University labs and technical schools need a child-sized, two-legged humanoid robot for teaching and motion research. Students make it walk, crouch in a boxer's guard, kick, hop and stand on its hands. It works indoors on hard floors at 5 to 35 °C, falls now and then, and hangs from a hoist during trials. People stand close to it, so no cable may lie where a hand or fist can catch it. A wireless stop must cut power to the limbs without help from the computer's software.

The maker is a robot assembly firm that builds 3,000 a year. Its tooling budget has no room for sliding cores, and its assemblers work with hand tools and small presses.

| Need | Target or limit |
|---|---|
| Height | 1.21 m |
| Mass with battery | 25 kg |
| Driven axes | 26: six a leg, five an arm, two at the waist, two at the neck |
| Width, arms hanging | 420 mm at most |
| Knee and elbow bend | 120° at least |
| Hip, knee and waist speed | 800°/s at least |
| One-leg guard, shin leaning 30° forward | held without a time limit |
| Landing on one leg in that guard | twice the robot's weight |
| Handstand on both arms | elbows bent up to 30° |
| Load in each hand, arm held out level | 2 kg |
| Running time | 1 h at 190 W average, from a 36 V battery |
| Battery change | without tools |
| Battery housing | UL 94 V-0 |
| Factory cost | 4,000 euros at most |

The designer's answer:

**1. What the legs and arms must hold**

25 kg weighs 245 N. Knee and ankle stand 306 mm apart, so a shin leaning 30° puts the knee 153 mm ahead of the ankle. The middle of the sole is 45 mm ahead of the ankle, which leaves a lever of 108 mm. A landing doubles the force to 490 N, and for the knee I take it through the ankle, which is worse than mid-sole.

| Axis | Hold, N m | Landing, N m | Drive, rated / peak |
|---|---|---|---|
| Knee | 245 × 0.108 = 26 | 490 × 0.153 = 75 | 36 / 100 |
| Hip roll | 245 × 0.088 = 21.6; 17.8 with the trunk leaning 10° | 43 | 21 / 60 |
| Hip pitch, straight leg raised | about 4 kg at 0.34 m: 13 | – | 21 / 60 |
| Ankle pitch | 245 × 0.045 = 11 | 22 | 17 / 50 |
| Waist roll, leaning 30° | about 13 kg at 0.1 m: 13 | – | 21 / 60 |
| Shoulder, 2 kg at 449 mm | 8.8, plus about 4.4 for the arm | – | 21 / 60 |
| Elbow, 2 kg at 258 mm | 5.1, plus about 1.3 | – | 12 / 35 |
| Neck, about 0.6 kg at 60 mm | 0.4 | – | 1 / 3 |

Hip yaw and waist yaw take the hip's drive, shoulder yaw and forearm roll the elbow's.

**2. One hollow drive in two sizes, and a stronger knee**

Twenty-four different joints would break the cost limit. I use one design of drive: twelve large ones, 72 mm across, and ten small ones, 56 mm across. The two knees get a stronger form, because the large drive's 21 and 60 N m fall short of 26 and 75. The neck needs so little that two bought bus servos do.

- **Gearing.** Strain-wave gears of 100:1 would need 13,300 rpm at 800°/s, cost more and resist being driven back in a landing. A two-stage planetary set with suns of 24 and rings of 96 teeth gives (1 + 96/24)² = 25:1 and needs 3,300 rpm.
- **Knee.** The motor stack grows from 13 to 20 mm, and 104 ring teeth give 28.4:1. The drive is 7 mm longer but no wider. Ten M3 screws on a 64 mm circle hold it: 100 / 0.032 / 10 = 313 N each, the same as six screws in the large drive.
- **Output.** One crossed roller bearing takes thrust, radial load and tilt: 40 × 56 × 8 in the large drive, 30 × 42 × 8 in the small.
- **Electronics.** The same round driver board sits behind each of these motors and reads two magnet rings, one on the rotor and one on the output.

**3. Cables through the joints**

Loops outside the joints are ruled out. Each drive has a tube on its axis, with a bore of 8 or 5 mm. Where a cable crosses the joint, two wires for each pole and a twisted RS-485 pair run through it, at the waist two such sets, in bundles of 3.5 to 5.5 mm. They lie loose so that they can twist, and are tied at a guide behind the drive. In the bolted cheeks a groove and a clip lead them on.

**4. Half shells as bones**

A tubular link would need side cores, or milling from solid at a cost that 3,000 robots a year can't bear. I split every link except foot, ankle cross, forearm, neck and head along the axis of a drive into two A380 die castings, generally with 2.6 mm walls. Each die opens straight. The halves close on milled saddles with screws, and most pairs have two dowel sleeves. Small holes across the pull are drilled.

Except at the ankles, links take a drive's output in two ways: a cheek bolted to the output, or an aluminium coupler that two halves close round.

**5. Forks where the load is wide, one cheek where the joint folds**

Hip roll, shoulder roll and waist roll have a second support in the far cheek: a 72 × 75 bush at the hips, 6804 ball bearings elsewhere.

At the knee a second cheek would have to pass outside the drive's board and cap, which already reach 52 mm inward from the leg's middle. One ribbed cheek carries the shin instead, and the crossed roller bearing takes the tilt. The elbow follows suit. Shin and forearm link are cut back round the joint barrels, which allows 139° and 146°.

**6. Shoulders inside 420 mm**

With the shoulder pitch drives outside the torso, their 50 mm length would add 2 × 50 × cos 15° = 97 mm. They lie inside the torso frame instead, and the robot is 364 mm wide over the caps on the outside of its elbows.

**7. Ankle motors in the calf**

Two drives at the ankle would be simple, but heavy at the end of a kicking leg. In the calf, 103 and 163 mm below the knee, they have a fifth of the inertia about the knee that they would have at 306 mm.

Cranks of 24 mm push two rods to a post 26 mm ahead of the ankle, with the balls 17.2 mm either side of its middle. Roll gets 2 × 12 × 17.2 / 24 = 17 N m; pitch gets more. A rod carries 35 / 0.024 = 1.46 kN at peak, against 5.3 kN for its ends. Cranks, pins, rods and ankle cross are 42CrMo4.

**8. Energy and the stop**

Twenty 18650 cells give 36 V × 6 Ah = 216 Wh. The pack slides into the left flank and latches by hand. Its case, lid, button and latch guard are PC-ABS V0.

The power board has a main fuse, a fuse for each limb, and a switch that cuts the drives. The stop receiver's contact and a watchdog open that switch in hardware. The computer can read its state but not override it.

**Making**

- Links: die-cast, milled at rims, seats and saddles, drilled, painted.
- Drive housings, flanges, shields and couplers: turned 6061-T6.
- Rotor shafts: turned 7075-T6.
- Covers, caps and helmet: moulded PC-ABS. Forearms: PA6-GF30. Fists: TPU.
- Foot plates: forged 6061-T6. Soles: pressed natural rubber.
- Neck brackets: sawn extrusions.
- Ankle cranks: forged, then faced and reamed.
- Thigh covers, shoes, calf covers, hip drums and forearm halves serve both sides of the robot, which saves moulds.
- Bought: motors, gear sets, bearings, cells, computer, camera, servos, load bars, fasteners.

**Assembly and service**

1. Build each drive from the back; press its rotor spindle together aside.
2. Fit couplers and cranks.
3. Lay each drive in one half link, thread and plug its cable, and close the other half. The hip roll drive's cable is plugged only once the yoke and its bush are on.
4. Build the feet, close the shins round them and fit the rods.
5. Close the pelvis round the legs and waist block.
6. Close the torso frame round the waist and arm drives.
7. Fit boards, neck, covers and head, then the battery, whose lid needs an ultrasonic welder: the firm has to be asked for one.

Joint caps are held by peelable adhesive and come off to reach the screws, bearings or boards behind them. Two M6 eyes take the hoist.

**Check against the brief**

The model that follows doesn't have the lighter castings that the mass asks for, and must not be released until they are worked out.

| Target | Verdict |
|---|---|
| Height 1.21 m | Met: 1,210 mm |
| Mass 25 kg | Missed on the estimate of 25.8 kg; to be weighed. The castings must lose 0.8 kg; which walls can be thinned has to be worked out for landing and handstand |
| 26 axes | Met |
| Width 420 mm | Met: 364 mm |
| Bend 120° | Met: knee 139°, elbow 146° |
| Speed 800°/s | To be tested under load; 1,090°/s at 36 V, about 880 when the rail sags to 29 V |
| One-leg guard | Rated torques suffice with the trunk leaning over the standing leg; holding it without a time limit isn't shown until the drives' heat is tested at 35 °C. Upright, hip roll would need 21.6 of 21 N m. The controller therefore leans the trunk by 10°, which brings the weight 13 × 0.2 × sin 10° / 25.8 = 0.0175 m nearer the hip: 253 × 0.0705 = 17.8 N m, even at 25.8 kg. The knee has margin over mid-sole, and hip pitch has enough while the hips sit less than 21 / 253 = 0.083 m behind the sole's middle |
| Landing | To be tested; peak torques suffice while the force passes between ankle and mid-sole, but not on the toes: the controller must keep it within 50 / 506 = 0.099 m of the ankle |
| Handstand | To be tested; 123 N at the knuckles × 46 mm = 6 of the elbow's 12 N m |
| 2 kg a hand | To be tested; the shoulder needs 13 of 21 N m, the elbow 6.4 of 12. The fists don't open, so the load hangs on a bar of less than 18 mm through the fist. Two 16 mm bars come with the robot and are left undrawn in the model. Each has a 30 mm collar at both ends, one of them removable, as a plain bar could slide out and drop the load |
| 1 h at 190 W | Not shown: 216 / 190 = 1.1 h on nominal capacity, but charging to 41 V instead of 42, cold and ageing take some of it. A discharge at 5 °C must show whether larger cells are needed |
| No exposed cables | Met inside links, covers and collar, but not under the helmet: the camera's cable at the chin and the neck yaw servo's at the nape lie about 10 and 6 mm above its open rim, in reach of a finger; guards must be added |
| Wireless stop | Hardware path provided; to be tested |
| Battery change | Met, but the left arm must be raised forward |
| UL 94 V-0 | The material grade is V-0; to be confirmed at the thinnest walls |
| Cost 4,000 euros | Not costed; shared drives, planetary gears, castings and neck servos serve it. A priced parts list is due before release |
| Falls | Not shown; drop tests must cover shells, castings and battery |
| Hoist | Eyes rated 75 kg each for 25.8 kg; their threads in the casting are to be pull-tested |

Weak spots that stay open:

- There are no brakes, so a stopped robot goes limp and needs the hoist. Each driver board has to short its motor's windings when the supply is cut, so that the robot sinks instead of dropping; this isn't in the model yet. How fast it sinks and whether it tips has to be tested on the hoist, and the buyer has to be asked whether the legs need brakes.
- Joint ranges are kept by the controller, without hard stops. A limp joint can overtwist its cable, so stops must be added.
- With all the weight over the ankle, the guard asks 245 × 0.153 = 37 N m of the knee, just over its rating. The controller must keep the weight at least 0.153 − 36 / 253 = 0.011 m ahead of the ankle.
- At the knee's peak its six output screws must grip with 100 / 0.015 / 6 = 1.1 kN each. At a friction of 0.15 that takes 7.4 kN of preload, where an M4 of class 12.9 gives about 7. If they slip, its two dowels carry 100 / 0.030 = 3.3 kN each, about 230 MPa on a casting that yields at about 160. The screws' locking patches add no grip: larger screws or longer dowels are needed.
- With the toes fully lifted, ankle roll has a fifth less torque.
- A turned head may nod by only 15°, or the helmet rubs the collar.

design.py (build123d, millimetres) builds the pieces and their assembly, and ends with product, the parts list, where each made piece names the folder of its shop programs. Its other words: bodies: what moves as one, the first standing still; joins: how the copies of a body hold; joints: a tree, each at 0 in the pose drawn; stops: copies that meet at the end of a range; loops: pins that close a linkage; couples: gears, screws, belts and cables; springs: their two ends; order: each copy with the way it comes from, and how far; show: about six seconds of the product at work; yearly: how many are made in a year; spec: the ratings, loads, sizes and flows of such a product; drives: what moves each axis; tools: tool points with their payload; balances: it walks, flies, swims or balances; harnesses: wires and cables with their ends, holds and runs, cut to length. Part 1 of 5:

FILE: design.py
"""Humanoid robot of 1.21 m and 25 kg with 26 axes, in a boxer's guard."""

import functools
import math
from bisect import bisect
from collections import namedtuple
from itertools import accumulate

from build123d import *
from build123d.topology import SkipClean


# ---------------------------------------------------------------- Skeleton
# The robot upright with hanging arms: x to its left, y to its rear, z up. Limbs are given for the left side.
X, Y, Z = Vector(1, 0, 0), Vector(0, 1, 0), Vector(0, 0, 1)
HIP_CANT, SHOULDER_CANT = 25, 15
HIP_AXIS, SHOULDER_AXIS = X.rotate(Axis.Y, HIP_CANT), X.rotate(Axis.Y, -SHOULDER_CANT)
WAIST = Vector(0, 0, 743)
TORSO = Vector(0, 0, 798)
NECK, NOD = Vector(0, 0, 1104), Vector(0, -20, 1094)  # the head nods about an axis ahead of the neck, so that the chin passes the collar
HIP_FLANGE = Vector(70, 0, 653)
HIP = Vector(88, 0, 586)
THIGH = Vector(88, 0, 521)
KNEE = Vector(88, 12, 361)
ANKLE = Vector(88, 12, 55)
SHOULDER_FLANGE = Vector(83, 0, 985)
SHOULDER = Vector(139, 0, 974)
ARM = Vector(142, 0, 865)
ELBOW = Vector(142, -16, 783)
FOREARM = Vector(142, -3, 683)
FIST = Vector(138, -3, 525)
SIDES = {"left": 1, "right": -1}

# Axis: link that carries it, link that it moves, a point on it, direction, range from the upright pose
# The ranges are the controller's, from the output encoders; there are no hard stops. Each holds for its axis alone: the controller
# also keeps the limbs apart, and nods a turned head by only 15 degrees, as the helmet would rub the collar
TRUNK_AXES = {
    "waist roll": ("pelvis", "waist", WAIST, Y, (-30, 30)),
    "waist yaw": ("waist", "torso", TORSO, Z, (-150, 150)),
    "neck pitch": ("torso", "neck", NOD, X, (-36, 36)),
    "neck yaw": ("neck", "head", NECK, Z, (-115, 115)),
}
LIMB_AXES = {
    "hip pitch": ("pelvis", "hip", HIP_FLANGE, HIP_AXIS, (-168, 146)),
    "hip roll": ("hip", "hip yoke", HIP, -Y, (-60, 100)),
    "hip yaw": ("hip yoke", "thigh", THIGH, Z, (-157, 157)),
    "knee": ("thigh", "shin", KNEE, X, (-10, 139)),
    "ankle pitch": ("shin", "ankle cross", ANKLE, X, (-50, 33)),
    "ankle roll": ("ankle cross", "foot", ANKLE, -Y, (-15, 15)),
    "shoulder pitch": ("torso", "shoulder", SHOULDER_FLANGE, SHOULDER_AXIS, (-180, 120)),
    "shoulder roll": ("shoulder", "upper arm", SHOULDER, -Y, (-13, 142)),
    "shoulder yaw": ("upper arm", "elbow housing", ARM, Z, (-110, 110)),
    "elbow": ("elbow housing", "elbow link", ELBOW, X, (-146, 35)),
    "forearm roll": ("elbow link", "forearm", FOREARM, Z, (-110, 110)),
}

PELVIS_TURN, PELVIS_LEAN, PELVIS_TILT = -1, 3, -11
POSE = {
    "waist roll": 6, "waist yaw": -4, "neck pitch": 0, "neck yaw": 0,
    "left hip pitch": -49, "left hip roll": -20, "left hip yaw": -26, "left knee": 38,
    "right hip pitch": -52, "right hip roll": 38, "right hip yaw": 3, "right knee": 73,
    "left shoulder pitch": -51, "left shoulder roll": 18, "left shoulder yaw": -24, "left elbow": -87, "left forearm roll": -40,
    "right shoulder pitch": -60, "right shoulder roll": 24, "right shoulder yaw": -12, "right elbow": -66, "right forearm roll": -50,
}


def sided(side, link):
    return link if link in ("pelvis", "waist", "torso", "neck", "head", "battery", "battery latch", *TRUNK_AXES) else f"{side} {link}"


def flipped(v, side):
    """A point or direction of the left side, on that side."""
    v = Vector(v)
    return Vector(v.X * SIDES[side], v.Y, v.Z)


def swing(at, axis, angle):
    return Pos(at) * Location((0, 0, 0), tuple(axis), angle) * Pos(-at)


def moved(place, point):
    return (place * Pos(Vector(point))).position


def turned(place, way):
    return moved(place, way) - place.position


def root(miss, low, high):
    """Where miss() passes through zero between low and high."""
    for _ in range(40):
        middle = (low + high) / 2
        low, high = (middle, high) if miss(middle) * miss(low) > 0 else (low, middle)
    return low


AXES = dict(TRUNK_AXES)
for side in SIDES:
    for name, (on, moves, at, axis, span) in LIMB_AXES.items():
        AXES[f"{side} {name}"] = (sided(side, on), sided(side, moves), flipped(at, side), flipped(axis, side) * SIDES[side], span)


def posed(pose, drop=0.0):
    """For each link, the move from the upright pose to this one."""
    links = {"pelvis": Pos(0, 0, -drop) * swing(WAIST, Z, PELVIS_TURN) * swing(WAIST, X, PELVIS_LEAN) * swing(WAIST, Y, PELVIS_TILT)}
    for name, (on, moves, at, axis, _) in AXES.items():
        links[moves] = links[on] * swing(at, axis, pose.get(name, 0))
    return links


def ankle_height(side, pose):
    return moved(posed(pose)[f"{side} shin"], flipped(ANKLE, side)).Z


POSE["right knee"] = root(lambda a: ankle_height("right", {**POSE, "right knee": a}) - ankle_height("left", POSE), 25, 90)
for side in SIDES:
    up = turned(posed(POSE)[f"{side} shin"].inverse(), Z)
    POSE[f"{side} ankle pitch"] = math.degrees(math.atan2(-up.Y, up.Z))
    POSE[f"{side} ankle roll"] = -SIDES[side] * math.degrees(math.asin(up.X))
STANCE = posed(POSE, ankle_height("left", POSE) - ANKLE.Z)
STANCE["battery"] = STANCE["battery latch"] = STANCE["torso"]

# ---------------------------------------------------------------- Joint drives
# Two sizes of one hollow drive, and a stronger form of the large one for the knees. Its axis is z, the output face z = 0, the board at the back
# Gearing: the ring's outside diameter and teeth, the planets of each stage, their pins' diameter, and the width of the output stage
Gearing = namedtuple("Gearing", "ring teeth planets pin face")
Size = namedtuple("Size", "name r bore race gap stator flange circle screw dowel mounts mount_circle coupler flats tube module thread rated peak speed gears longer", defaults=(0,))
LARGE = Size("Large", 36, 40, 56, 44, 66, 43, 30, 4, 5, 6, 64, 52, 44, 9, 0.55, 60, 21, 60, 1090, Gearing(57, 96, 3, 4, 5.9))
SMALL = Size("Small", 28, 30, 42, 33, 51, 33, 22, 3, 4, 4, 49, 42, 35, 6, 0.4, 45, 12, 35, 1890, Gearing(43, 96, 3, 4, 5.9))
# The knee's motor has a longer stack, and all that lies behind the stack stands back by as much
KNEE_DRIVE = LARGE._replace(name="Knee", mounts=10, thread=64, rated=36, peak=100, gears=Gearing(62, 104, 4, 5, 6.5), longer=7)
SUN_TEETH = 24  # in both stages
FACE_Z, RACE_Z, SPIGOT_Z, GEARS_Z, PLATE_Z, MOTOR_Z, SHIELD_Z, BACK_Z, BOARD_Z = -2.5, -4, -7, -12, -23.5, -29, -47, -50, -53
PILOT_Z, THREAD_Z = -25, -26.2  # in the housing: the end of the gear's bore, and of the thread for the bearing plate
STACK_Z, STACK = -31.5, 13
ROTOR_BEARINGS_Z, ROTOR_END = (-32, -48), -49.6
ROTOR_BORE, ROTOR_RACE, ROTOR_WIDE, ROTOR_HUB, SUN_STUB = 15, 21, 4, 26, 12  # bearings 6702
FORK_BORE, FORK_RACE, FORK_WIDE, FORK_SHOULDER = 20, 32, 7, 29.6  # bearings 6804 in the far cheeks of waist and shoulders: 1.9 kN with both hips at their peak
TUBE_WALL, TUBE_Z = 0.5, (-55, -2.5)
KNEE_TUBE_Z, RING_LIP = (TUBE_Z[0] - KNEE_DRIVE.longer, TUBE_Z[1]), 1.5
MAGNET_Z, OUTPUT_MAGNET_D, POLE_RING = -51.5, 14, (21, 25.6)  # the encoders' two magnets
KEY_D, KEY_LONG, KEY_Z = 2, 4, -48.1  # the pin that clocks the end shield
SIDE_SCREWS_Z = (-14.5, -24)
PAD, SIDE_PAD, MOUNT_WALL = 3.5, 4, 3  # metal under output, side and mounting screws
COUPLER_HIGH, COUPLER_SCREW_Z = 13, 8.5
DOWEL_OUT = 3.2
BOARD_D, BOARD_HOLE, BOARD_T, BOARD_SCREW_R, BOARD_RIM = 50, 11.4, 1.6, 22.6, 20.5
PHASE_R, PHASE_ANGLES, PHASE_PIN, PIN_COLLAR = 18.3, (-50, 0, 50), 1.2, 3
THERMISTOR_PIN, THERMISTOR_PINS = 0.5, [(-PHASE_R, 0.8), (-PHASE_R, -0.8)]
SOCKET_X, SOCKET_Y, SOCKET_PITCH = -13.6, 11, 2.5  # rear pins of the board's two sockets, whose mouths look along x
PEG, PEG_D = 9.68, 1.7  # the two pegs of a Nano-Fit 2x3 socket, ahead of its rear pins
CHAIN_NETS = ["VBUS", "BUS_A", "GND", "VBUS", "BUS_B", "GND"]  # two contacts a pole
GUIDE_D, GUIDE_BAR_Z, GUIDE_TIE_X = 12.8, (-58.9, -57.4), 8.5  # the cable guide, and the bar to which the cable is tied
COVER_SCREW_R = 30.2
GROOVE_HIGH, CLIP_R, CLIP_BASE = 7.7, 21.5, 0.9  # the cable's groove in a cheek, and its clip there
BUNDLES = {"Arm": 3.5, "Leg": 3.9, "Waist": 5.5}
PRESS, RING_PRESS, SLIP = 0.03, 0.012, 0.04
SHRINK_FIT, SHIELD_FIT, RACE_FIT = 0.08, 0.05, 0.04  # put into the housing while it is warm; ring gear and output bearing stay tight at 80 C
CLEAR = {2: 2.2, 3: 3.4, 4: 4.5}
PITCH = {2: 0.4, 3: 0.5, 4: 0.7, 5: 0.8, 6: 1, SMALL.thread: 0.75, LARGE.thread: 0.75, KNEE_DRIVE.thread: 0.75}

# Parallel ankle: two cranks in the calf push a post ahead of the ankle through two rods, whose balls sit on plain pins.
CRANK_R, CRANK_T, CRANK_BOSS, BALL_WIDE, BALL_D, BALL_PIN, ROD_END_LONG = 24, 5.3, 8, 12, 12, 6, 27
NUT_T, CIRCLIP_D, CIRCLIP_T, END_PLAY = 2.5, 4, 0.7, 0.15
BALL_OUT = BALL_WIDE / 2
RODS = {"upper": (Vector(0, -27.6, -103), 1, 204.5), "lower": (Vector(0, -21.5, -163), -1, 144.5)}  # output face from the knee, side of the crank, length between balls
FOOT_BALL = Vector(17.2, -26, -4)

# Drive: size, link of its housing, link of its output, middle of the output face, way out, x of the housing, x of the output
Drive = namedtuple("Drive", "size housing output at way x out_x")
DRIVES = {
    "waist roll": Drive(LARGE, "waist", "pelvis", WAIST + Y * 33.5, Y, Z, X),
    "waist yaw": Drive(LARGE, "torso", "waist", TORSO, -Z, Y, Y),
    "hip pitch": Drive(LARGE, "pelvis", "hip", HIP_FLANGE, HIP_AXIS, Y, Y),
    "hip roll": Drive(LARGE, "hip", "hip yoke", HIP - Y * 22, -Y, Z, X),
    "hip yaw": Drive(LARGE, "thigh", "hip yoke", THIGH, Z, -X, Y),
    "knee": Drive(KNEE_DRIVE, "thigh", "shin", KNEE + X * 25, X, Z, Y),
    **{f"{rod} ankle": Drive(SMALL, "shin", f"{rod} crank", KNEE + at, -Y, X, X * hand) for rod, (at, hand, _) in RODS.items()},
    "shoulder pitch": Drive(LARGE, "torso", "shoulder", SHOULDER_FLANGE, SHOULDER_AXIS, Y, Y),
    "shoulder roll": Drive(LARGE, "shoulder", "upper arm", SHOULDER - Y * 33.5, -Y, -X, X),
    "shoulder yaw": Drive(SMALL, "upper arm", "elbow housing", ARM, -Z, Y, X),
    "elbow": Drive(SMALL, "elbow housing", "elbow link", ELBOW + X * 26, X, Z, Y),
    "forearm roll": Drive(SMALL, "elbow link", "forearm", FOREARM, -Z, X, X),
}


def drive_frame(name, origin=(0, 0, 0), output=False, side="left"):
    """The frame of a drive's housing or output, seen from a link's origin."""
    drive = DRIVES[name]
    return Plane(flipped(drive.at, side) - Vector(origin), flipped(drive.out_x if output else drive.x, side), flipped(drive.way, side))


def back_frame(name, origin=(0, 0, 0)):
    """The frame in which a drive's end shield, board and cable guide have their usual heights."""
    return drive_frame(name, origin).offset(-DRIVES[name].size.longer)


def ratio(size):
    return (1 + size.gears.teeth / SUN_TEETH) ** 2


def ring_of(r, count, first=0.0):
    return [(r * math.cos(a), r * math.sin(a)) for a in (math.radians(first + k * 360 / count) for k in range(count))]


def output_screws(size):
    return ring_of(size.circle / 2, 6)


def output_dowels(size):
    return ring_of(size.circle / 2, 2, 30)


def mount_screws(size):
    return ring_of(size.mount_circle / 2, size.mounts, 180 / size.mounts)


def coupler_screws(size):
    return [hand * (size.circle / 4 + 1.5) for hand in (1, -1)]


BOARD_SCREWS = ring_of(BOARD_SCREW_R, 2, 90)
COVER_SCREWS = ring_of(COVER_SCREW_R, 4, 45)
PHASE_PINS = [ring_of(PHASE_R, 1, a)[0] for a in PHASE_ANGLES]
PIN_COLLARS = [*PHASE_PINS, (-PHASE_R, 0)]

# ---------------------------------------------------------------- Sculpted bodies
# Every link is a pair of half shells. A half is named by its pull, the way its die opens.
FRONT, REAR, OUTER, INNER, UP, DOWN = (0, -1, 0), (0, 1, 0), (1, 0, 0), (-1, 0, 0), (0, 0, 1), (0, 0, -1)
DRAFT = 2
SLOPE = math.tan(math.radians(DRAFT))
CAST_WALL, COVER_WALL = 2.6, 2.2
RIM_GAP = 0.05  # each rim stands back from the middle, so that the halves close on the drive
STOCK = 0.3  # cast onto rims and saddles, and milled off


def section(frame, s, u0, u1, high, power, base, slope):
    """Half an outline at s along a body: u0 to u1 wide at the parting, high tall. power: 2 an ellipse, 6 nearly square."""
    along, across, pull = frame
    middle, half = (u0 + u1) / 2, (u1 - u0) / 2
    lean = min(slope * high, 0.6 * half)
    turns = [k * math.pi / 400 for k in range(401)]
    rise = [math.sin(a) ** (2 / power) if 0 < k < 400 else 0 for k, a in enumerate(turns)]
    fine = [(middle + (half - lean * r) * math.copysign(abs(math.cos(a)) ** (2 / power), math.cos(a)), base + (high - base) * r) for a, r in zip(turns, rise)]
    run = [0, *accumulate(math.dist(a, b) for a, b in zip(fine, fine[1:]))]
    spots = [(bisect(run, d := run[-1] * k / 14) - 1, d) for k in range(1, 14)]
    flat = [fine[0], *([a + (b - a) * (d - run[i]) / (run[i + 1] - run[i]) for a, b in zip(fine[i], fine[i + 1])] for i, d in spots), fine[-1]]
    points = [along * s + across * u + pull * v for u, v in flat]
    ways = [(across * -lean + pull * (way * high)).normalized() * (run[-1] / 14) for way in (1, -1)]
    return Wire([Edge.make_spline(points, ways, parameters=list(range(15)), scale=False), Edge.make_line(points[-1], points[0])])


def rounded(row, depth, how):
    """Rows that close an end over depth: a "dome", a "barrel" about the pull, or a "ridge" across it."""
    s, u0, u1, high, power = row
    middle, out = (u0 + u1) / 2, []
    for f in (0.06, 0.2, 0.3, 0.4, 0.5, 0.6, 0.7, 0.8, 0.87, 0.93, 0.97, 0.99, 1):
        wide, tall = {"dome": (f, f), "barrel": (f, 1 - (1 - f) ** 4 * 1.15), "ridge": (0.6 + 0.4 * f, f)}[how]
        out.append((s + depth * (1 - math.sqrt(1 - f * f)), middle + (u0 - middle) * wide, middle + (u1 - middle) * wide, high * tall, power))
    return out


def even(rows):
    """Rows at even steps, on curves that pass through the given ones and never overshoot them."""
    steps = [math.hypot(b[0] - a[0], max(abs(v - u) for u, v in zip(a[1:4], b[1:4]))) for a, b in zip(rows, rows[1:])]
    rates = [[(v - u) / h for u, v in zip(a, b)] for a, b, h in zip(rows, rows[1:], steps)]
    slopes = [rates[0], *([2 * p * q / (p + q) if p * q > 0 else 0 for p, q in zip(a, b)] for a, b in zip(rates, rates[1:])), rates[-1]]
    out, count = [], min(max(round(sum(steps) / 11), 12), 30)
    for i in (0, 0.4, *range(1, count - 1), count - 1.4, count - 1):
        s, k = i * sum(steps) / (count - 1), 0
        while k < len(steps) - 1 and s > steps[k]:
            s, k = s - steps[k], k + 1
        t, h = s / steps[k], steps[k]
        out.append([(1 + 2 * t) * (1 - t) ** 2 * a + t * (1 - t) ** 2 * h * p + t * t * (3 - 2 * t) * b + t * t * (t - 1) * h * q
                    for a, b, p, q in zip(rows[k], rows[k + 1], slopes[k], slopes[k + 1])])
    return out


def limb(rows, t, pull, along=Z, start=None, end=None, at=(0, 0, 0)):
    """The half on the side of pull of a smooth body, t inside its skin. A row: place along the body, from and to on the
    other two axes in the order x, y, z, and fullness. start, end: (depth, how) closes that end; else it stays open."""
    pull = Vector(pull)
    first, second = (axis for axis in (X, Y, Z) if axis != along)
    across, u, v = (second, 3, 1) if pull.dot(first) else (first, 1, 3)
    rows = [(r[0], r[u], r[u + 1], r[v + 1] if sum(pull) > 0 else -r[v], r[5]) for r in rows]
    near = lambda k: (rows[max(k - 1, 0)], rows[min(k + 1, len(rows) - 1)])
    steep = lambda k, i: math.hypot(1, (near(k)[1][i] - near(k)[0][i]) / (near(k)[1][0] - near(k)[0][0]))
    rows = [(r[0], r[1] + t * steep(k, 1), r[2] - t * steep(k, 2), r[3] - t * steep(k, 3), r[4]) for k, r in enumerate(rows)]
    for way, how in ((1, start), (-1, end)):
        tip, *rest = rows[::way]
        tip = (tip[0] + way * t * (1 if how else -0.3), *tip[1:])
        rows = ((rounded(tip, way * (how[0] - t), how[1]) if how else [tip]) + rest)[::way]
    rows = even(rows)
    wires = [section((along, across, pull), *r, -0.6 - 0.1 * t, SLOPE * min(max(steep(k, 1), steep(k, 2)), 4)) for k, r in enumerate(rows)]
    return Solid.make_loft([Pos(at) * wire for wire in wires])


def parting(pull, at=(0, 0, 0)):
    """The plane through at that looks along the pull."""
    return Plane(at, Y if abs(Vector(pull).X) > 0.5 else X, pull)


def spot(pull, a, b, high=0.0):
    """The point at a, b on the two axes across the pull (in the order x, y, z), high along it."""
    first, second = (axis for axis in (X, Y, Z) if not axis.dot(Vector(pull)))
    return first * a + second * b + Vector(pull) * high


def outline(corners, pull, inset=0.0, high=0.0):
    """A closed wire across the pull through corners (a, b, radius), moved inward by inset."""
    way = Vector(pull)
    points = [(spot(pull, a, b, high), r) for a, b, r in corners]
    if sum(p.cross(q).dot(way) for (p, _), (q, _) in zip(points, points[1:] + points[:1])) < 0:
        points.reverse()
    arcs = []
    for (before, _), (here, r), (after, _) in zip(points[-1:] + points[:-1], points, points[1:] + points[:1]):
        into, onward = (here - before).normalized(), (after - here).normalized()
        hand = math.copysign(1, into.cross(onward).dot(way))
        n0, n1 = way.cross(into), way.cross(onward)
        radius = max(r - hand * inset, 0.3) * hand if r else 0
        centre = here + (n0 + n1) * ((inset + radius) / (1 + n0.dot(n1)))
        arcs.append([centre - n * radius for n in (n0, (n0 + n1).normalized(), n1)])
    edges = []
    for arc, following in zip(arcs, arcs[1:] + arcs[:1]):
        edges += [*([Edge.make_three_point_arc(*arc)] if arc[0] != arc[2] else []), Edge.make_line(arc[2], following[0])]
    return Wire(edges)


def both_sides(corners):
    """A symmetric outline from its left half."""
    return [*corners, *((-a, b, r) for a, b, r in corners[::-1] if a)]


def oblong(a0, a1, b0, b1, r):
    return [(a0, b0, r), (a1, b0, r), (a1, b1, r), (a0, b1, r)]


def across(point, pull):
    """A point's place on the two axes across the pull."""
    return tuple(c for c, k in zip(point, pull) if not k)


def stadium(a, b, r, pull):
    """The outline of a slot round two points."""
    along = (b - a).normalized() * r
    aside = along.cross(Vector(pull))
    return [(*across(p, pull), r - 0.4) for p in (a - along - aside, b + along - aside, b + along + aside, a - along + aside)]


def strip(line, wide):
    """The outline of a band along a line of points."""
    points = [Vector(*point) for point in line]
    ways = [(b - a).normalized() for a, b in zip(points, points[1:])]
    asides = [Z.cross(u + v) * (wide / 2 / (1 + u.dot(v))) for u, v in zip(ways[:1] + ways, ways + ways[-1:])]
    return [(*across(point + aside * hand, UP), 0) for hand in (1, -1) for point, aside in list(zip(points, asides))[::hand]]


def mirrored(places):
    """Places on the left and their twins on the right, in one line from right to left."""
    return [*((-a, b) for a, b in places[::-1] if a), *places]


def prism(corners, pull, low, high, inset=0.0, slope=SLOPE, edge=0.0):
    """An outline raised from low to high along the pull. It narrows by slope; edge rounds its top."""
    solid = Solid.make_loft([outline(corners, pull, inset, low), outline(corners, pull, inset + slope * (high - low), high)], ruled=True)
    return solid.fillet(edge, solid.faces().sort_by(Axis((0, 0, 0), pull))[-1].edges()) if edge else solid


def slab(corners, t, pull, high, edge):
    """A drafted block with a rounded top that stands on the parting, t inside its skin."""
    return prism(corners, pull, -1.5 - 0.1 * t - high / 50, high - t, t, edge=max(edge - t, 1))


def cone(at, way, r, length, slope=0.0):
    """From at along way; the radius r grows by slope."""
    plane = Plane(at, z_dir=way)
    plane = Plane(at, plane.x_dir.rotate(Axis((0, 0, 0), way), 37), way)
    return Solid.make_cone(r, r + slope * length, length, plane) if slope else Solid.make_cylinder(r, length, plane)


def drum(at, r, t, pull, high, edge=4):
    """A joint's barrel about the pull, from the parting to high, t inside its skin."""
    low = 1.5 + 0.1 * t
    solid = cone(Vector(at) - Vector(pull) * low, pull, r - t, high - t + low, -SLOPE)
    return solid.fillet(max(edge - t, 1), solid.faces().sort_by(Axis((0, 0, 0), pull))[-1].edges())


def beyond(at, normal, pull, draft=1.0):
    """All that lies past the plane through at. A plane along the pull leans in by draft."""
    normal, pull = Vector(normal).normalized(), Vector(pull)
    if abs(normal.dot(pull)) < 0.01:
        normal += pull * math.tan(math.radians(draft))
    return Plane(at, z_dir=normal).location * Pos(-450, -450, 0) * Solid.make_box(900, 900, 450)


def one(shape):
    """The main solid of a boolean's result."""
    return max(shape.solids(), key=lambda solid: solid.volume) if len(shape.solids()) > 1 else shape.solids()[0]


def united(first, *others):
    return one(first.fuse(*others))


def less(first, *others):
    return one(first.cut(*others)) if others else first


# ---------------------------------------------------------------- Features
# A drilled hole: mouth, direction, diameter, depth, "plain", "tap", "ream", "dowel" or "sunk", and whether it breaks out
Drilling = namedtuple("Drilling", "at way d depth kind through", defaults=("plain", True))
# A milled round: middle of its floor, the side that the cutter comes from, diameter, depth, and the diameter inside which nothing is cut
Milling = namedtuple("Milling", "at up d depth clear pin", defaults=(False,))
# A milled half bore: its frame (on the floor, z toward the cutter, x along the pull), radius, length, and the height of its flat
Saddle = namedtuple("Saddle", "frame r length flat", defaults=(None,))
SADDLE_FIT, CORNER_R = 0.01, 4  # the cutter runs out past both ends of a flat
SUNK_HEAD = {CLEAR[d]: 2.24 * d for d in (3, 4)}  # ISO 10642, by the hole
TIE_SEAT = 4.5  # metal under the screws that join two halves
SLEEVE_D, SLEEVE_LONG = 5, 4.5  # two of these screws pass through dowel sleeves
CAP_D, CAP_SEAT, CAP_DEPTH = 45, 40, 3
INSERT_D, INSERT_LONG, SPACER_LONG, SPACER_FLATS, SPACER_THREAD = 4, 5.7, 60, 5.5, 6  # hexagon spacers join the deep covers of torso and head


def drill(holes):
    """Cuts holes into the part being built; a blind one ends in the drill's point, a dowel's is flat."""
    bits = []
    for hole in holes:
        at, way = Vector(hole.at), Vector(hole.way)
        core = (hole.d - PITCH[hole.d] if hole.kind == "tap" else hole.d) / 2
        mouth = [(SUNK_HEAD[hole.d] / 2 + 0.1, -0.1), (hole.d / 2, (SUNK_HEAD[hole.d] - hole.d) / 2)] if hole.kind == "sunk" else [(hole.d / 2, -1.5)]
        bottom = hole.depth + (2 * PITCH[hole.d] if hole.kind == "tap" else 0)
        step = [(core, hole.depth), (core, bottom)] if hole.kind == "tap" else []
        point = [(0, hole.depth)] if hole.through or hole.kind == "dowel" else [*step, (0, bottom + 0.6 * core)]
        frame = Plane(at, z_dir=way)
        profile = [frame.from_local_coords((0.8 * r, 0.6 * r, z)) for r, z in ((0, mouth[0][1]), *mouth, (hole.d / 2, hole.depth), *point)]
        bits.append(Solid.revolve(Face(Wire.make_polygon(profile)), 360, Axis(at, way)))
    if bits:
        add(bits, mode=Mode.SUBTRACT, clean=False)


def finished(part, **notes):
    """The piece, with what its programs need to know about it."""
    piece = Part([one(part.part)])
    piece.notes = notes
    return piece


def other_hand(left):
    """The right-hand piece to a left-hand one."""
    with BuildPart() as part:
        add(mirror(left, Plane.YZ, mode=Mode.PRIVATE), clean=False)
    return finished(part, **left.notes, mirrored=True)


class Half:
    """The features of a cast or moulded half shell inside a BuildPart, kept by the side of the die that forms them."""

    def __init__(self, skin, pull, origin=(0, 0, 0), wall=CAST_WALL, base=RIM_GAP, cast=True):
        self.pull, self.way, self.origin, self.base, self.cast = pull, Vector(pull), Vector(origin), base, cast
        self.skin, self.wall, self.body, self.room = skin, wall, skin(0, pull), skin(wall, pull)
        self.inside, self.added, self.outside, self.reliefs, self.holes, self.rounds = [], [], [], [], [], []
        self.notches, self.spared, self.saddles = [], [], []

    def spot(self, a, b, high=0.0):
        return spot(self.pull, a, b, high)

    def level(self, point, high):
        return point + self.way * (high - point.dot(self.way))

    def trim(self, at, normal, draft=1.0):
        """Ends the shell at a plane."""
        (self.reliefs if Vector(normal).dot(self.way) < -0.01 else self.outside).append(beyond(at, normal, self.pull, draft))

    def notch(self, corners, high, slope=SLOPE):
        """Opens the shell from the parting up to high."""
        self.notches.append(prism(corners, self.pull, self.base - 4, high, slope=slope))

    def window(self, corners, low, high=95, slope=SLOPE):
        self.outside.append(prism(corners, self.pull, low, high, slope=-slope))

    def recess(self, floor, d):
        self.outside.append(cone(floor, self.way, d / 2, 90, SLOPE))

    def seams(self, lines, low, wide=0.6, deep=0.6):
        """Grooves in the skin along lines of points, where it stands higher than low."""
        floor = self.skin(deep, self.pull)
        self.outside += [less(prism(strip(line, wide), self.pull, low, low + 60, slope=-SLOPE / (2 if self.cast else 3.5)), floor) for line in lines]

    def pierce(self, places, low, d=2.5):
        """Small cored holes through the wall, which stands higher than low."""
        for a, b in places:
            self.window(oblong(a - d / 2, a + d / 2, b - d / 2, b + d / 2, d / 2 - 0.1), low, low + 20)

    def cross_drill(self, side, places, d=2.5):
        """Small holes that the die can't form, as seen from that side; they are drilled square to the skin."""
        for a, b in places:
            point, normal = max(self.body.find_intersection_points(Axis(spot(side, a, b), side)), key=lambda hit: hit[0].dot(Vector(side)))
            self.holes.append(Drilling(point, -normal, d, self.wall + 1))

    def boss(self, foot, d, slim=False):
        """From foot out to the wall; one that starts on the parting runs through it."""
        back = 3 if foot.dot(self.way) < self.base + 0.01 else 0
        self.inside.append(cone(foot - self.way * back, self.way, d / 2 - back * SLOPE, 100, SLOPE / (1 if self.cast else 2) / (1.9 if slim else 1)))

    def rib(self, at, normal, half=60.0, thick=2.0):
        """A web from the parting to the wall."""
        n = Vector(normal).normalized()
        run, foot = n.cross(self.way), self.level(Vector(at), self.base - 3)
        taper = SLOPE * (0.75 if self.cast else 0.3)
        plans = [[foot + n * (u * (thick / 2 + taper * high)) + run * (v * (half + taper * high)) + self.way * high for u, v in ((1, 1), (-1, 1), (-1, -1), (1, -1))] for high in (0, 90)]
        self.inside.append(Solid.make_loft([Wire.make_polygon(plan) for plan in plans], ruled=True))

    def pad(self, corners, low):
        """Fills the room from low out to the wall."""
        self.inside.append(prism(corners, self.pull, low, low + 24, slope=-SLOPE))

    def buttress(self, place, toward):
        """Joins a boss to the wall beside it."""
        self.rib(self.spot(*place) + Vector(toward) * 6, Vector(toward).cross(self.way), 6, 6.6)

    def well(self, seat, screw=3, pad=TIE_SEAT, spare=0.0):
        """A cored pocket for a screw's head, with its hole. In castings the M4 screws are countersunk: they carry shear without slipping."""
        head, sunk = 2 * screw + 0.2, self.cast and screw == 4
        self.boss(seat - self.way * (pad + spare), head + (4.8 if sunk else 4 if self.cast else 3.6))
        self.outside.append(cone(seat, self.way, head / 2 + 0.6 * sunk, 90, SLOPE if self.cast else SLOPE / 2))
        if sunk:
            self.outside.append(cone(seat - self.way * 2.4, self.way, SUNK_HEAD[CLEAR[screw]] / 2 - 2.4, 2.5, 1))
        if self.cast:
            self.holes.append(Drilling(seat, -self.way, CLEAR[screw], pad + 0.6))
        else:
            self.outside.append(cone(seat - self.way * (pad + 0.6), self.way, CLEAR[screw] / 2, pad + 1.2, SLOPE / 2))

    def post(self, foot, depth=None, sleeved=False):
        """A boss for an M3 screw, or for a thread-forming one in plastic. Without a depth it is cored down to the wall."""
        self.boss(foot, SLEEVE_D + 3 if sleeved else 6.6 if self.cast else 5.7, slim=sleeved or not self.cast)
        if self.cast:
            self.holes.append(Drilling(foot, self.way, 3, depth, "tap", False))
        else:
            pin = cone(foot - self.way, self.way, 1.17, (depth or 30) + 2, -SLOPE / 3)
            self.reliefs.append(pin if depth else self.to_wall(pin))

    def to_wall(self, pin):
        """A core pin that leaves three quarters of the wall under its boss."""
        return one(pin & self.skin(0.75 * self.wall, self.pull))

    def spacer_ties(self, places, heads):
        """Wells in the half with the heads; in the other short bosses with four gussets, cored for a threaded insert. A place ends with the height of its boss's face."""
        for a, b, high in places:
            if heads:
                self.well(self.spot(a, b, SPACER_LONG - high + 3), pad=3)
                continue
            foot, r = self.spot(a, b, high), INSERT_D / 2 + 0.65 * self.wall
            self.boss(foot, 2 * r, slim=True)
            for run in (self.spot(1, 1).normalized(), self.spot(1, -1).normalized()):
                plans = [[foot + run * (u * (r - 0.3 + 0.35 * up)) + run.cross(self.way) * (v * (0.5 + SLOPE / 3 * up)) + self.way * up for u, v in ((1, 1), (-1, 1), (-1, -1), (1, -1))] for up in (0.3, 24)]
                self.inside.append(Solid.make_loft([Wire.make_polygon(plan) for plan in plans], ruled=True))
            self.reliefs.append(self.to_wall(cone(foot - self.way, self.way, (INSERT_D - PRESS) / 2, 24, -SLOPE / 3.5)))

    def ties(self, places, heads):
        """The screws that join two halves: wells in the half with the heads, posts in the other. In castings the first and the last have a dowel sleeve."""
        seat = TIE_SEAT if self.cast else 3
        for a, b in places:
            sleeved = self.cast and (a, b) in (places[0], places[-1])
            self.well(self.spot(a, b, seat), pad=seat) if heads else self.post(self.spot(a, b), 8.4 if self.cast else 7, sleeved)
            if sleeved:
                self.holes.append(Drilling(self.spot(a, b), self.way, SLEEVE_D, SLEEVE_LONG / 2 + 0.35, "dowel", False))

    def saddle(self, floor, up, r, length, flat=None):
        self.saddles.append(Saddle(Plane(floor, self.way, up), r + SADDLE_FIT, length, flat))

    def cradle(self, name, side="left", saddles=(-8, -42), reach=11, milled_to=BACK_Z - 1):
        """Saddles and side screws for a drive that lies in the parting. Those that carry a whole leg are countersunk."""
        frame, size, sunk = drive_frame(name, self.origin, side=side), DRIVES[name].size, name == "hip pitch"
        for z in saddles:
            self.rib(frame.origin + frame.z_dir * z, frame.z_dir, size.r + reach, 3 if sunk else 2)
        seats = [frame.origin + frame.z_dir * z + self.way * (size.r + SIDE_PAD) for z in SIDE_SCREWS_Z]
        self.inside.append(prism(stadium(*seats, 6.2 + 0.6 * sunk, self.pull), self.pull, size.r - 1.5, 70, slope=-SLOPE))
        self.window(stadium(*seats, 4.2 + 0.6 * sunk, self.pull), size.r + SIDE_PAD, 72)
        self.holes += [Drilling(seat, -self.way, CLEAR[4], SIDE_PAD + 0.6, "sunk" if sunk else "plain") for seat in seats]
        floor, length = frame.origin + frame.z_dir * milled_to, FACE_Z + 1 - milled_to
        self.reliefs.append(cone(floor, frame.z_dir, size.r - STOCK, length))
        if milled_to > BACK_Z:
            self.reliefs.append(cone(floor + frame.z_dir * 0.2, -frame.z_dir, size.r + STOCK, milled_to + 1.2 - BACK_Z))
        self.saddle(floor, frame.z_dir, size.r, length)

    def grip(self, name, reach=60.0, near=(4.4, 3)):
        """Two screw pads and two saddles for the coupler on a drive's output. In castings the far saddle has a shoulder for the coupler's end."""
        frame, size = drive_frame(name, self.origin, True), DRIVES[name].size
        at, along, r, flat = frame.origin, frame.z_dir, size.coupler / 2, size.flats / 2
        for z, thick in (near, (COUPLER_HIGH, 4.2)) if self.cast else ((3.6, 2), (COUPLER_HIGH - 1.6, 2)):
            self.rib(at + along * z, along, reach, thick)
        for y in coupler_screws(size):
            self.well(at + along * COUPLER_SCREW_Z + frame.y_dir * y + self.way * (flat + SIDE_PAD), 4, SIDE_PAD, 0.7)
        if self.cast:
            self.pad(stadium(at + along * (COUPLER_SCREW_Z - 1), at + along * (COUPLER_SCREW_Z + 1), 3, self.pull), flat + (9 if size is LARGE else -1.2))
        stock = STOCK if self.cast else 0
        room = less(cone(at - along * 0.1, along, r - stock if self.cast else r + SLIP, COUPLER_HIGH + 4), beyond(at + self.way * (flat - stock), self.way, self.pull))
        if self.cast:
            for side in (frame.y_dir, -frame.y_dir):
                corners = [at + along * z + side * y for z, y in ((COUPLER_HIGH - stock, r - 3.5), (COUPLER_HIGH - stock, r + 3), (COUPLER_HIGH + 6, r + 3), (COUPLER_HIGH + 6, r - 3.5))]
                room = less(room, prism([(*across(corner, self.pull), 0) for corner in corners], self.pull, -1, r, slope=-SLOPE / 2))
            self.saddle(at + along * COUPLER_HIGH, -along, r, COUPLER_HIGH, flat)
        self.reliefs.append(room)

    def seat(self, name):
        """The milled seat and countersunk holes for a drive's front face."""
        frame, size = drive_frame(name, self.origin), DRIVES[name].size
        face = frame.origin + self.way * FACE_Z
        self.boss(face - self.way * 2.5, 2 * size.r + 7)
        self.reliefs.append(cone(face - self.way * 4, self.way, size.r - 0.3, 3.5, -2 * SLOPE))
        self.recess(face - self.way * 2, size.flange + (6.5 if size is SMALL else 8))
        self.rounds.append(Milling(face, -self.way, 2 * (size.r + SLIP), 3, size.flange + 6))
        self.holes += [Drilling(frame.from_local_coords((x, y, FACE_Z + MOUNT_WALL)), -self.way, CLEAR[3], MOUNT_WALL + 0.6, "sunk") for x, y in mount_screws(size)]

    def cap_seat(self, mouth):
        self.rounds.append(Milling(mouth - self.way * CAP_DEPTH, self.way, CAP_SEAT, CAP_DEPTH + 0.5, 36))

    def hub(self, name, groove=28):
        """The pad that is bolted to a drive's output, with its pilot and dowel holes, and a groove that leads the cable down."""
        frame, size = drive_frame(name, self.origin, True), DRIVES[name].size
        at = frame.origin
        self.boss(at - self.way * 2, size.flange + 4)
        self.spared.append(cone(at - self.way * 2.2, self.way, size.flange / 2 + 1.7, 5, SLOPE))
        if size is SMALL:
            self.boss(at + self.way * 1.4, LARGE.flange + 4)
        self.recess(at + self.way * PAD, 38)
        self.reliefs.append(cone(at - self.way * 3, self.way, size.flange / 2 - 0.3, 2.5, -2 * SLOPE))
        self.reliefs.append(prism(cable_groove(BUNDLES[bundle(name)] / 2 + 1.3, groove), self.pull, at.dot(self.way) - 2.8, at.dot(self.way) + GROOVE_HIGH))
        self.rounds.append(Milling(at, -self.way, size.flange + SLIP, 2.5, 0))
        self.holes += [Drilling(frame.from_local_coords((x, y, PAD)), -self.way, CLEAR[size.screw], PAD + 0.6) for x, y in output_screws(size)]
        self.holes += [Drilling(frame.from_local_coords((x, y, 0)), self.way, size.dowel, PAD + 0.6, "dowel") for x, y in output_dowels(size)]

    def bearing_seat(self, cored_to):
        """The pocket in the far cheek of a fork, with a cast lead-in and a shoulder for the bearing's outer ring."""
        self.boss(self.way * (SUPPORT - 0.4), FORK_RACE + 7)
        self.spared.append(cone(self.way * (SUPPORT - 0.6), self.way, FORK_RACE / 2 + 3, 5, SLOPE))
        core = cone(self.way * (SUPPORT - 1), self.way, FORK_SHOULDER / 2 + SLOPE * (FORK_WIDE + 1), cored_to + 1 - SUPPORT, -SLOPE)
        self.reliefs.append(united(core, cone(self.way * (SUPPORT - 0.9), self.way, FORK_RACE / 2 + 0.9, 2.5, -1)))
        self.rounds.append(Milling(self.way * (SUPPORT + FORK_WIDE), -self.way, FORK_RACE - 2 * RING_PRESS, FORK_WIDE + 1, FORK_SHOULDER - 1))

    def trunnion(self):
        """The pin on the housing that slides into that bearing as far as the drive lets the fork go. Its tip is cast conical."""
        r, tip = FORK_BORE / 2, SUPPORT + FORK_WIDE + 0.6
        self.added.append(united(cone(self.way * (HOUSING_HALF - 1), self.way, r + 0.65, tip - HOUSING_HALF - 0.4, -SLOPE), cone(self.way * (tip - 1.5), self.way, r + 0.4, 1.5, -0.6)))
        self.reliefs.append(cone(self.way * (HOUSING_HALF - 4), self.way, r - 2.4, tip - HOUSING_HALF + 1.5, -2 * SLOPE))
        self.rounds.append(Milling(self.way * (HOUSING_HALF + 0.4), self.way, FORK_BORE - SLIP, tip - HOUSING_HALF, 0, True))

    def finish(self, part):
        """Trims the body at the parting, hollows it, forms its features and machines it."""
        self.reliefs += [less(notch, *self.spared) for notch in self.notches]
        self.room = Compound(self.room.cut(*self.inside, *self.added).solids()) if self.inside or self.added else self.room
        self.body = united(self.body, *self.added) if self.added else self.body
        add(self.body, clean=False)
        for cuts in ([beyond(self.way * self.base, -self.way, self.pull)], [self.room], self.outside, self.reliefs):
            if cuts:
                add(cuts, mode=Mode.SUBTRACT, clean=False)
        for cut in self.rounds:
            bore = cone(cut.at, cut.up, cut.d / 2, cut.depth)
            add(cone(cut.at, cut.up, cut.d / 2 + 3, cut.depth).cut(bore) if cut.pin else bore, mode=Mode.SUBTRACT, clean=False)
        for frame, r, length, flat in self.saddles:
            bore = cone(frame.origin, frame.z_dir, r, length)
            if flat:
                corners = [cone(frame.from_local_coords((flat - CORNER_R - SADDLE_FIT, y, 0)), frame.z_dir, CORNER_R, length) for y in flat_ends(r, flat)]
                bore = united(less(bore, beyond(frame.origin + self.way * flat, self.way, self.pull)), *corners)
            add(bore, mode=Mode.SUBTRACT, clean=False)
        drill(self.holes)
        return finished(part, half=self, holes=self.holes, rounds=self.rounds, saddles=self.saddles)


def flat_ends(r, flat):
    return [hand * math.sqrt(r * r - flat * flat) for hand in (-1, 1)]


def bundle(name):
    return "Waist" if "waist" in name else "Leg" if name.startswith(("hip", "knee")) or "ankle" in name else "Arm"


def cable_groove(half, long):
    return both_sides([(6, 6, 5), (6, -3, 3), (half, -7, 3), (half, -long, 1)])


SUPPORT = 35.4  # where the far bearing of a forked joint begins
SkipClean.clean = False  # lofted faces stay as they are cut

# ---------------------------------------------------------------- The skin, each link about its own joint
ORIGIN = Vector(0, 0, 0)
BARREL_R, SMALL_BARREL_R = 40.5, 33
RUN_GAP = 1  # between links that turn on each other
HOUSING_HALF, CHEEK_OUT = 34, 44.5  # half widths of a forked joint's housing and of its fork

HEAD = NECK + Y * 8
HELMET = [(-46, -19, 19, -75, 8, 2.4), (-35, -32, 32, -80, 16, 2.5), (-20, -42, 42, -81, 30, 2.5), (0, -50, 50, -82, 47, 2.4),
          (24, -54, 54, -84, 57, 2.3), (40, -56, 56, -85, 60, 2.3), (106, -56, 56, -85, 60, 2.3)]
CROWN = (58, "dome")
VISOR = both_sides([(0, 38, 3), (41, 46, 3), (44, 30, 8), (37, -8, 8), (20, -27, 3), (11, -18, 3)])
EAR, EAR_WAY, EAR_D, EAR_SPIGOT = Vector(51, 0, 28), X.rotate(Axis.Y, 6), 46, 30
COLLAR = [(46.5, 234), (38, 242), (31, 255), (28, 272), (27, 290)]  # radius, height over the waist flange
COLLAR_FOOT, COLLAR_TOP, COLLAR_SLOPE = 229, 283, 0.26  # inside the helmet its top falls toward the front
TRUNK = [(-3, -43, 43, -47, 47, 3), (14, -54, 54, -57, 54, 3.2), (62, -77, 77, -70, 63, 3.2), (100, -80, 80, -76, 67, 3.2), (130, -83, 83, -79, 70, 3.2),
         (154, -94, 94, -79, 70, 3), (180, -96, 96, -75, 68, 2.8), (200, -94, 94, -68, 63, 2.7), (242, -90, 90, -64, 61, 2.7)]
TRUNK_BOTTOM, TRUNK_TOP = 1.5, 234
YOKE_LINE = (33, "ridge")
PELVIS = [(-127, -53, 53, -45, 45, 2.8), (-100, -63, 63, -52, 51, 2.8), (-83, -72, 72, -56, 54, 2.8), (-52, -77, 77, -56, 54, 2.9), (-30, -63, 63, -51, 51, 3.8), (-6, -49, 49, -44, 44, 5.5)]
PELVIS_TOP, DRUM_DEPTH = -10, 30
SLEEVE_R, SUNK_AXIS = BARREL_R + 1.2, 1.2  # sleeves round drives: their axes lie behind the parting, which gives them draft
TONGUE, TONGUE_OUT = [(-33, -50, 10), (33, -50, 10), (32, 33, 31), (-32, 33, 31)], 47
WAIST_BLOCK = [(-40.5, -40.5, 40), (40.5, -40.5, 40), (40.5, 53.5, 12), (-40.5, 53.5, 12)]

HIP_NECK = [(4, -32, 33, -25, 23, 3), (24, -41, 37.5, -27, 25, 3), (44, -46, 34.5, -29, 28, 3), (62, -44, 31, -30, 28, 3), (97, -42, 28, -30, 28, 3)]
HIP_FRONT, HIP_REAR = 22.5, 19  # faces of the hip housing between the yoke's cheeks
YOKE_TIP, YOKE_RING = 49, 43
RING_SWEEP = [(-44.5, -60, 3), (-44.5, 38, 44), (70, 59, 3), (70, -60, 3)]
HIP_YOKE = [(-69, -45, 45, -48, 46, 2.6), (-40, -45, 46, -48, 45, 3), (-15, -44, 45, -47, 42, 3.4), (8, -40, 42, -45, 38, 3.4), (26, -31, 34, -42, 34, 3.4),
            (49, -27, 31, -40, 32, 3.2)]
THIGH_COVER = [(-134, -29, 29, -39, 27, 3.2), (-110, -35, 35, -43, 29, 2.9), (-85, -40, 40, -46, 35, 2.7), (-55, -44.5, 44.5, -48, 44, 2.6), (-25, -45.5, 45.5, -48, 46, 2.6), (4, -45, 45, -48, 46, 2.6)]
THIGH_FRAME = [(-166, -17, 17, -22, 34, 4), (-146, -21, 21, -35, 32, 4), (-128, -23, 23, -34, 23, 3.5), (-108, -27, 27, -36, 21, 3), (-84, -34, 34, -39, 30, 2.5),
               (-56, -40, 40, -41, 40, 2.1), (-28, -41, 41, -41, 41, 2.1), (2, -41, 41, -41, 41, 2.1)]
KNEE_NOSE, KNEE_NOSE_HALF = [(-10, -126, 5), (-38, -126, 5), (-40.5, -147, 5), (-23, -176, 5), (-10, -176, 5)], 11
SHIN = [(-317, -19, 19, -11, 11, 5), (-301, -19, 19, -10.5, 12, 5), (-287, -19, 19, -7.8, 13, 5), (-274, -19, 19, -9, 14.5, 5), (-252, -20, 20, -14, 17, 5), (-222, -26, 26, -34, 20, 4.5), (-194, -33.5, 33.5, -50, 27, 4), (-162, -37.5, 37.5, -55, 33, 4),
        (-125, -38, 38, -56, 34, 4), (-95, -38, 38, -56, 33, 4), (-66, -35, 38.5, -54, 27, 4.2), (-42, -29, 38.3, -50, 20, 5), (-18, -24, 37.5, -45, 18, 5)]
SHIN_FRONT, SHIN_REAR = 20, 22  # where the two covers meet the frame
SHIN_COVER = [(-218, -27.5, 27.5, -27, 0, 4.6), (-194, -33.5, 33.5, -30, 0, 4), (-162, -37.5, 37.5, -33, 0, 3.9), (-125, -38, 38, -36.2, 0, 4.4), (-95, -38, 38, -36.2, 0, 4.5), (-66, -35, 38, -33, 0, 3.2),
              (-42, -29, 37, -30, 0, 2.6), (-16, -24, 36, -27, 0, 2.6)]
KNEE_OUTER, KNEE_INNER, KNEE_CHEEK = 25.5, 24, 39
CALF = [(-216, -22, 22, 0, 10, 3), (-194, -26, 26, 0, 15, 3), (-180, -30, 30, 0, 22, 4), (-163, -32, 32, 0, 24, 4), (-147, -33, 33, 0, 22.5, 4), (-131, -33, 33, 0, 18, 4), (-117, -33, 33, 0, 18, 4),
        (-103, -33, 33, 0, 18, 4), (-88, -31, 31, 0, 15.8, 4), (-74, -28, 28, 0, 9.5, 3.2), (-56, -26, 26, 0, 6.5, 3)]
SOLE_Z, SHOE_Z = -55, -45
SHOE = [(-135, -33, 33, 0, 15, 3), (-95, -38, 38, 0, 24, 3), (-58, -37, 37, 0, 39, 3), (-20, -34, 34, 0, 38, 3.6), (10, -32, 32, 0, 37, 3.4), (45, -31, 31, 0, 36, 3.2)]
SOLE = both_sides([(31, 46, 24), (40.5, -88, 90), (33.5, -136, 28)])
SOLE_ARCH = [(-30, SOLE_Z - 1, 0), (-21, SOLE_Z + 2, 6), (-10, SOLE_Z + 2, 6), (-4.5, SOLE_Z - 1, 0)]
TOE, HEEL = (24, "dome"), (22, "dome")

SHOULDER_NECK = [(-72, -36, 36, -24, 50, 2.4), (-48, -36, 36, -27, 47, 2.6), (-26, -33, 33, -35, 44, 3.4), (-8, -32, 32, -37, 42, 4), (12, -28, 28, -31, 33, 4)]
CHEEK_R = 33.5
UPPER_ARM = [(-112, -33, 39, -36, 36, 2.2), (-85, -34, 40, -38, 38, 2.4), (-58, -35, 40, -41, 41, 3.2), (-36, -33, 39, -43, 43, 4.5), (-18, -32, 36, -43.5, 43.5, 6), (-2, -29, 31, -43, 43, 6)]
ELBOW_NECK = [(-84, -24, 20, -20, 12, 3), (-62, -33.5, 24, -24, 19, 3), (-44, -31, 25, -24, 25, 2.6), (-22, -32, 30, -30, 31, 2.3), (3, -36, 36, -36, 36, 2.2)]
ELBOW_OUTER, ELBOW_INNER, ELBOW_CHEEK = 26.5, 35.5, 37
ELBOW_LINK = [(-103, -33, 33, -20, 46, 2.6), (-78, -34, 35, -20, 46, 2.8), (-48, -33, 36, -19, 45, 3.2), (-26, -31, 36, -22, 39, 5), (-4, -28, 35.5, -24, 27, 6)]
WRIST_Z = -108
FOREARM_ROWS = [(-111, -20, 20, -22, 22, 3), (-70, -26, 26, -27, 27, 3), (-30, -31, 31, -32, 32, 2.8), (3, -33, 33, -33, 33, 2.6)]
WRIST = FOREARM + Vector(-6, 0, WRIST_Z)
STUB = (15, 17, 32)  # of the fist in the forearm: half width, half depth, length
FIST_ROWS = [(-88, -39, 37, -35, 35, 3.2), (-52, -42, 39, -37, 36, 3.2), (-32, -37, 35, -37, 33, 3), (-16, -21, 27, -27, 25, 2.8),
             *((z, 6 - STUB[0], 6 + STUB[0], -STUB[1], STUB[1], 3) for z in (-2, STUB[2] + 3))]


def helmet_skin(t, pull):
    return less(limb(HELMET, t, pull, end=CROWN), *(beyond(flipped(EAR - EAR_WAY * t, side), flipped(EAR_WAY, side), pull) for side in SIDES))


@functools.cache
def trunk_skin(t, pull):
    arms = [beyond(flipped(SHOULDER_FLANGE - TORSO - SHOULDER_AXIS * t, side), flipped(SHOULDER_AXIS, side), pull) for side in SIDES]
    return less(limb(TRUNK, t, pull, end=YOKE_LINE), *arms, beyond(Z * (TRUNK_TOP - t), Z, pull), beyond(Z * (TRUNK_BOTTOM + t), -Z, pull))


def waist_skin(t, pull):
    return slab(WAIST_BLOCK, t, pull, HOUSING_HALF, 4)


def sleeve(at, way, t, pull, length):
    return less(cone(Vector(at) + way * -t - Vector(pull) * SUNK_AXIS, way, SLEEVE_R - t, length), beyond(Vector(pull) * -(0.5 + 0.1 * t), -Vector(pull), pull))

def pelvis_skin(t, pull):
    hips = [(flipped(HIP_FLANGE - WAIST, side), flipped(HIP_AXIS, side)) for side in SIDES]
    bowl = less(limb(PELVIS, t, pull, start=(15, "ridge")), beyond(Z * (PELVIS_TOP - t), Z, pull, DRAFT), *(beyond(at - way * (DRUM_DEPTH + t), way, pull) for at, way in hips))
    return united(bowl, slab(TONGUE, t, pull, TONGUE_OUT, 7), *(sleeve(at, -way, t, pull, DRUM_DEPTH + 2 + 2 * t) for at, way in hips))


def hip_skin(t, pull):
    swept = cone((2.5, t - HIP_FRONT, 0), pull, YOKE_TIP + 4 + t, 30, 0.3) if pull == FRONT else prism(RING_SWEEP, pull, HIP_REAR - t, 45, -t, -0.2)
    return less(united(limb(HIP_NECK, t, pull, end=(26, "dome")), drum(ORIGIN, BARREL_R, t, pull, 40)), swept)


def hip_yoke_skin(t, pull):
    return limb(HIP_YOKE, t, pull, end=(19, "dome"))


def thigh_cover_skin(t, pull):
    return limb(THIGH_COVER, t, pull)


def thigh_skin(t, pull):
    return united(limb(THIGH_FRAME, t, pull), drum(KNEE - THIGH, BARREL_R, t, pull, KNEE_OUTER if pull == OUTER else KNEE_INNER), slab(KNEE_NOSE, t, pull, KNEE_NOSE_HALF, 2))


def shin_skin(t, pull):
    leg = limb(SHIN, t, pull, start=(11, "barrel"))
    return united(leg, drum(ORIGIN, BARREL_R + 1.5, t, pull, KNEE_CHEEK, 2)) if pull == OUTER else leg


def shin_cover_skin(t, pull):
    return limb(SHIN_COVER, t, pull, at=-Y * SHIN_FRONT)


def calf_skin(t, pull):
    return limb(CALF, t, pull, start=(16, "dome"), end=(9, "dome"), at=Y * (SHIN_REAR + 0.2))


def shoe_skin(t, pull):
    return limb(SHOE, t, pull, Y, TOE, HEEL, Z * SHOE_Z)


def shoulder_skin(t, pull):
    return united(limb(SHOULDER_NECK, t, pull, X), drum(ORIGIN, BARREL_R, t, pull, HOUSING_HALF))


def upper_arm_skin(t, pull):
    return united(limb(UPPER_ARM, t, pull), drum(ORIGIN, CHEEK_R + 1.5, t, pull, CHEEK_OUT, 6))


def elbow_housing_skin(t, pull):
    return united(limb(ELBOW_NECK, t, pull), drum(ELBOW - ARM, SMALL_BARREL_R, t, pull, ELBOW_OUTER if pull == OUTER else ELBOW_INNER, 3))


def elbow_link_skin(t, pull):
    body = limb(ELBOW_LINK, t, pull)
    return united(body, drum(ORIGIN, SMALL_BARREL_R - 0.5, t, pull, ELBOW_CHEEK, 6)) if pull == OUTER else body


def forearm_skin(t, pull):
    return limb(FOREARM_ROWS, t, pull)


def fist_skin(t, pull):
    return limb(FIST_ROWS, t, pull, start=(24, "ridge"))


# ---------------------------------------------------------------- Pieces of the drives
def turn_profile(points):
    """Revolves (radius, z) points about z into the part being built."""
    revolve(Face(Wire.make_polygon([(r, 0, z) for r, z in points])), Axis.Z, clean=False)


def ring(inner_d, outer_d, low, high, edge=0.0):
    a, b = inner_d / 2, outer_d / 2
    turn_profile([(a, low), (b - edge, low), (b, low + edge), (b, high - edge), (b - edge, high), (a, high)] if edge else [(a, low), (b, low), (b, high), (a, high)])


def block(x, y, z, mode=Mode.ADD):
    """A box from and to on each axis."""
    with Locations((x[0], y[0], z[0])):
        Box(x[1] - x[0], y[1] - y[0], z[1] - z[0], align=Align.MIN, mode=mode)


def pins(places, d, low, high, mode=Mode.ADD):
    with Locations(*[(x, y, (low + high) / 2) for x, y in places]):
        Cylinder(d / 2, high - low, mode=mode)


def turned_piece(outer, inner, holes=(), milled=(), **notes):
    """A round piece from its outer and inner profile, both from the top down, less what is milled away."""
    with BuildPart() as part:
        turn_profile([*outer, *(inner[::-1] or [(0, outer[-1][1]), (0, outer[0][1])])])
        if milled:
            add(list(milled), mode=Mode.SUBTRACT)
        drill(holes)
    return finished(part, outer=outer, inner=inner, holes=holes, **notes)


def two_flats(wide, low, high):
    return [Pos(x, -40, low) * Solid.make_box(20, 80, high - low) for x in (wide / 2, -wide / 2 - 20)]


def drive_housing(size):
    """The knee's is held by its front face alone, and has no side screws."""
    r, race, gear, stator = size.r, (size.race - RACE_FIT) / 2, (size.gears.ring - SHRINK_FIT) / 2, size.stator / 2
    major, minor = size.thread / 2, (size.thread - PITCH[size.thread]) / 2
    shield, back, key = (z - size.longer for z in (SHIELD_Z, BACK_Z, KEY_Z))
    outer = [(r - 0.5, FACE_Z), (r, FACE_Z - 0.5), (r, back + 0.5), (r - 0.5, back)]
    inner = [(race - 2, FACE_Z), (race - 2, RACE_Z), (race, RACE_Z), (race, GEARS_Z + 0.7), (gear, GEARS_Z + 0.2), (gear, PILOT_Z + 0.2), (gear + 0.2, PILOT_Z), (minor, PILOT_Z), (minor, THREAD_Z),
             (major, THREAD_Z), (major, MOTOR_Z), (stator - 0.6, MOTOR_Z), (stator - 0.6, STACK_Z), (stator, STACK_Z), (stator, shield), (stator + 0.6, shield), (stator + 0.6, back + 0.3), (stator + 0.9, back)]
    holes = [Drilling((x, y, FACE_Z), DOWN, 3, 6, "tap", False) for x, y in mount_screws(size)]
    holes += [Drilling((hand * r, 0, z), (-hand, 0, 0), 4, r - race, "tap") for hand in (1, -1) for z in SIDE_SCREWS_Z if size is not KNEE_DRIVE]
    return turned_piece(outer, inner, [*holes, Drilling((-r, 0, key), OUTER, KEY_D, KEY_LONG, "ream")], thread=(size.thread, MOTOR_Z, THREAD_Z))


def output_flange(size):
    """Its spigot is tight in the bearing, and the dowels only key it. Its long hub holds the cable tube square; the lip on which the tube stops covers the tube's edge."""
    r, spigot, tube, end = size.flange / 2, (size.bore + RING_PRESS) / 2, (size.tube + SLIP) / 2, GEARS_Z - 1.3
    hub, lip = size.tube / 2 + 1.5, size.tube / 2 - TUBE_WALL - 0.05
    outer = [(r - 0.4, 0), (r, -0.4), (r, RACE_Z), (spigot, RACE_Z), (spigot, SPIGOT_Z + 0.5), (spigot - 0.4, SPIGOT_Z + 0.1), (hub, SPIGOT_Z + 0.1), (hub, end + 0.4), (hub - 0.4, end)]
    inner = [(lip + 2.2, 0), (lip + 0.9, -0.5), (lip + 0.2, -1.3), (lip, -2), (lip, TUBE_Z[1]), (tube, TUBE_Z[1]), (tube, end + 0.3), (tube + 0.3, end)]
    holes = [Drilling((x, y, 0), DOWN, CLEAR[size.screw], 7.5) for x, y in output_screws(size)] + [Drilling((x, y, 0), DOWN, size.dowel, 7.5, "dowel") for x, y in output_dowels(size)]
    return turned_piece(outer, inner, holes)


def bearing_plate(size):
    """Screwed in with a pin spanner and locked with adhesive. Its nose centres it, and clamps ring gear and output bearing against the housing's lip.
    The nose is bored out beyond the roots of the ring's teeth, clear of the planets."""
    nose, major, seat, z, web = (size.gears.ring - SHRINK_FIT - SLIP) / 2, size.thread / 2, (ROTOR_RACE - RING_PRESS) / 2, ROTOR_BEARINGS_Z[0], MOTOR_Z + 3.5
    relief = round(size.module * (size.gears.teeth / 2 + 1.25) + 0.1, 1)
    outer = [(nose - 0.2, PLATE_Z), (nose, PLATE_Z - 0.2), (nose, THREAD_Z - 0.2), (major, THREAD_Z - 0.2), (major, MOTOR_Z), (12.3, MOTOR_Z), (12.3, z)]
    inner = [(relief, PLATE_Z), (relief, web + 1), (relief - 1, web), (9.7, web), (9.7, z + ROTOR_WIDE), (seat, z + ROTOR_WIDE), (seat, z + 0.3), (seat + 0.3, z)]
    holes = [Drilling((x, y, MOTOR_Z), UP, 3, 1.4, through=False) for x, y in ring_of(nose - 5, 2)]
    return turned_piece(outer, inner, holes, thread=(size.thread, MOTOR_Z, THREAD_Z - 0.2))
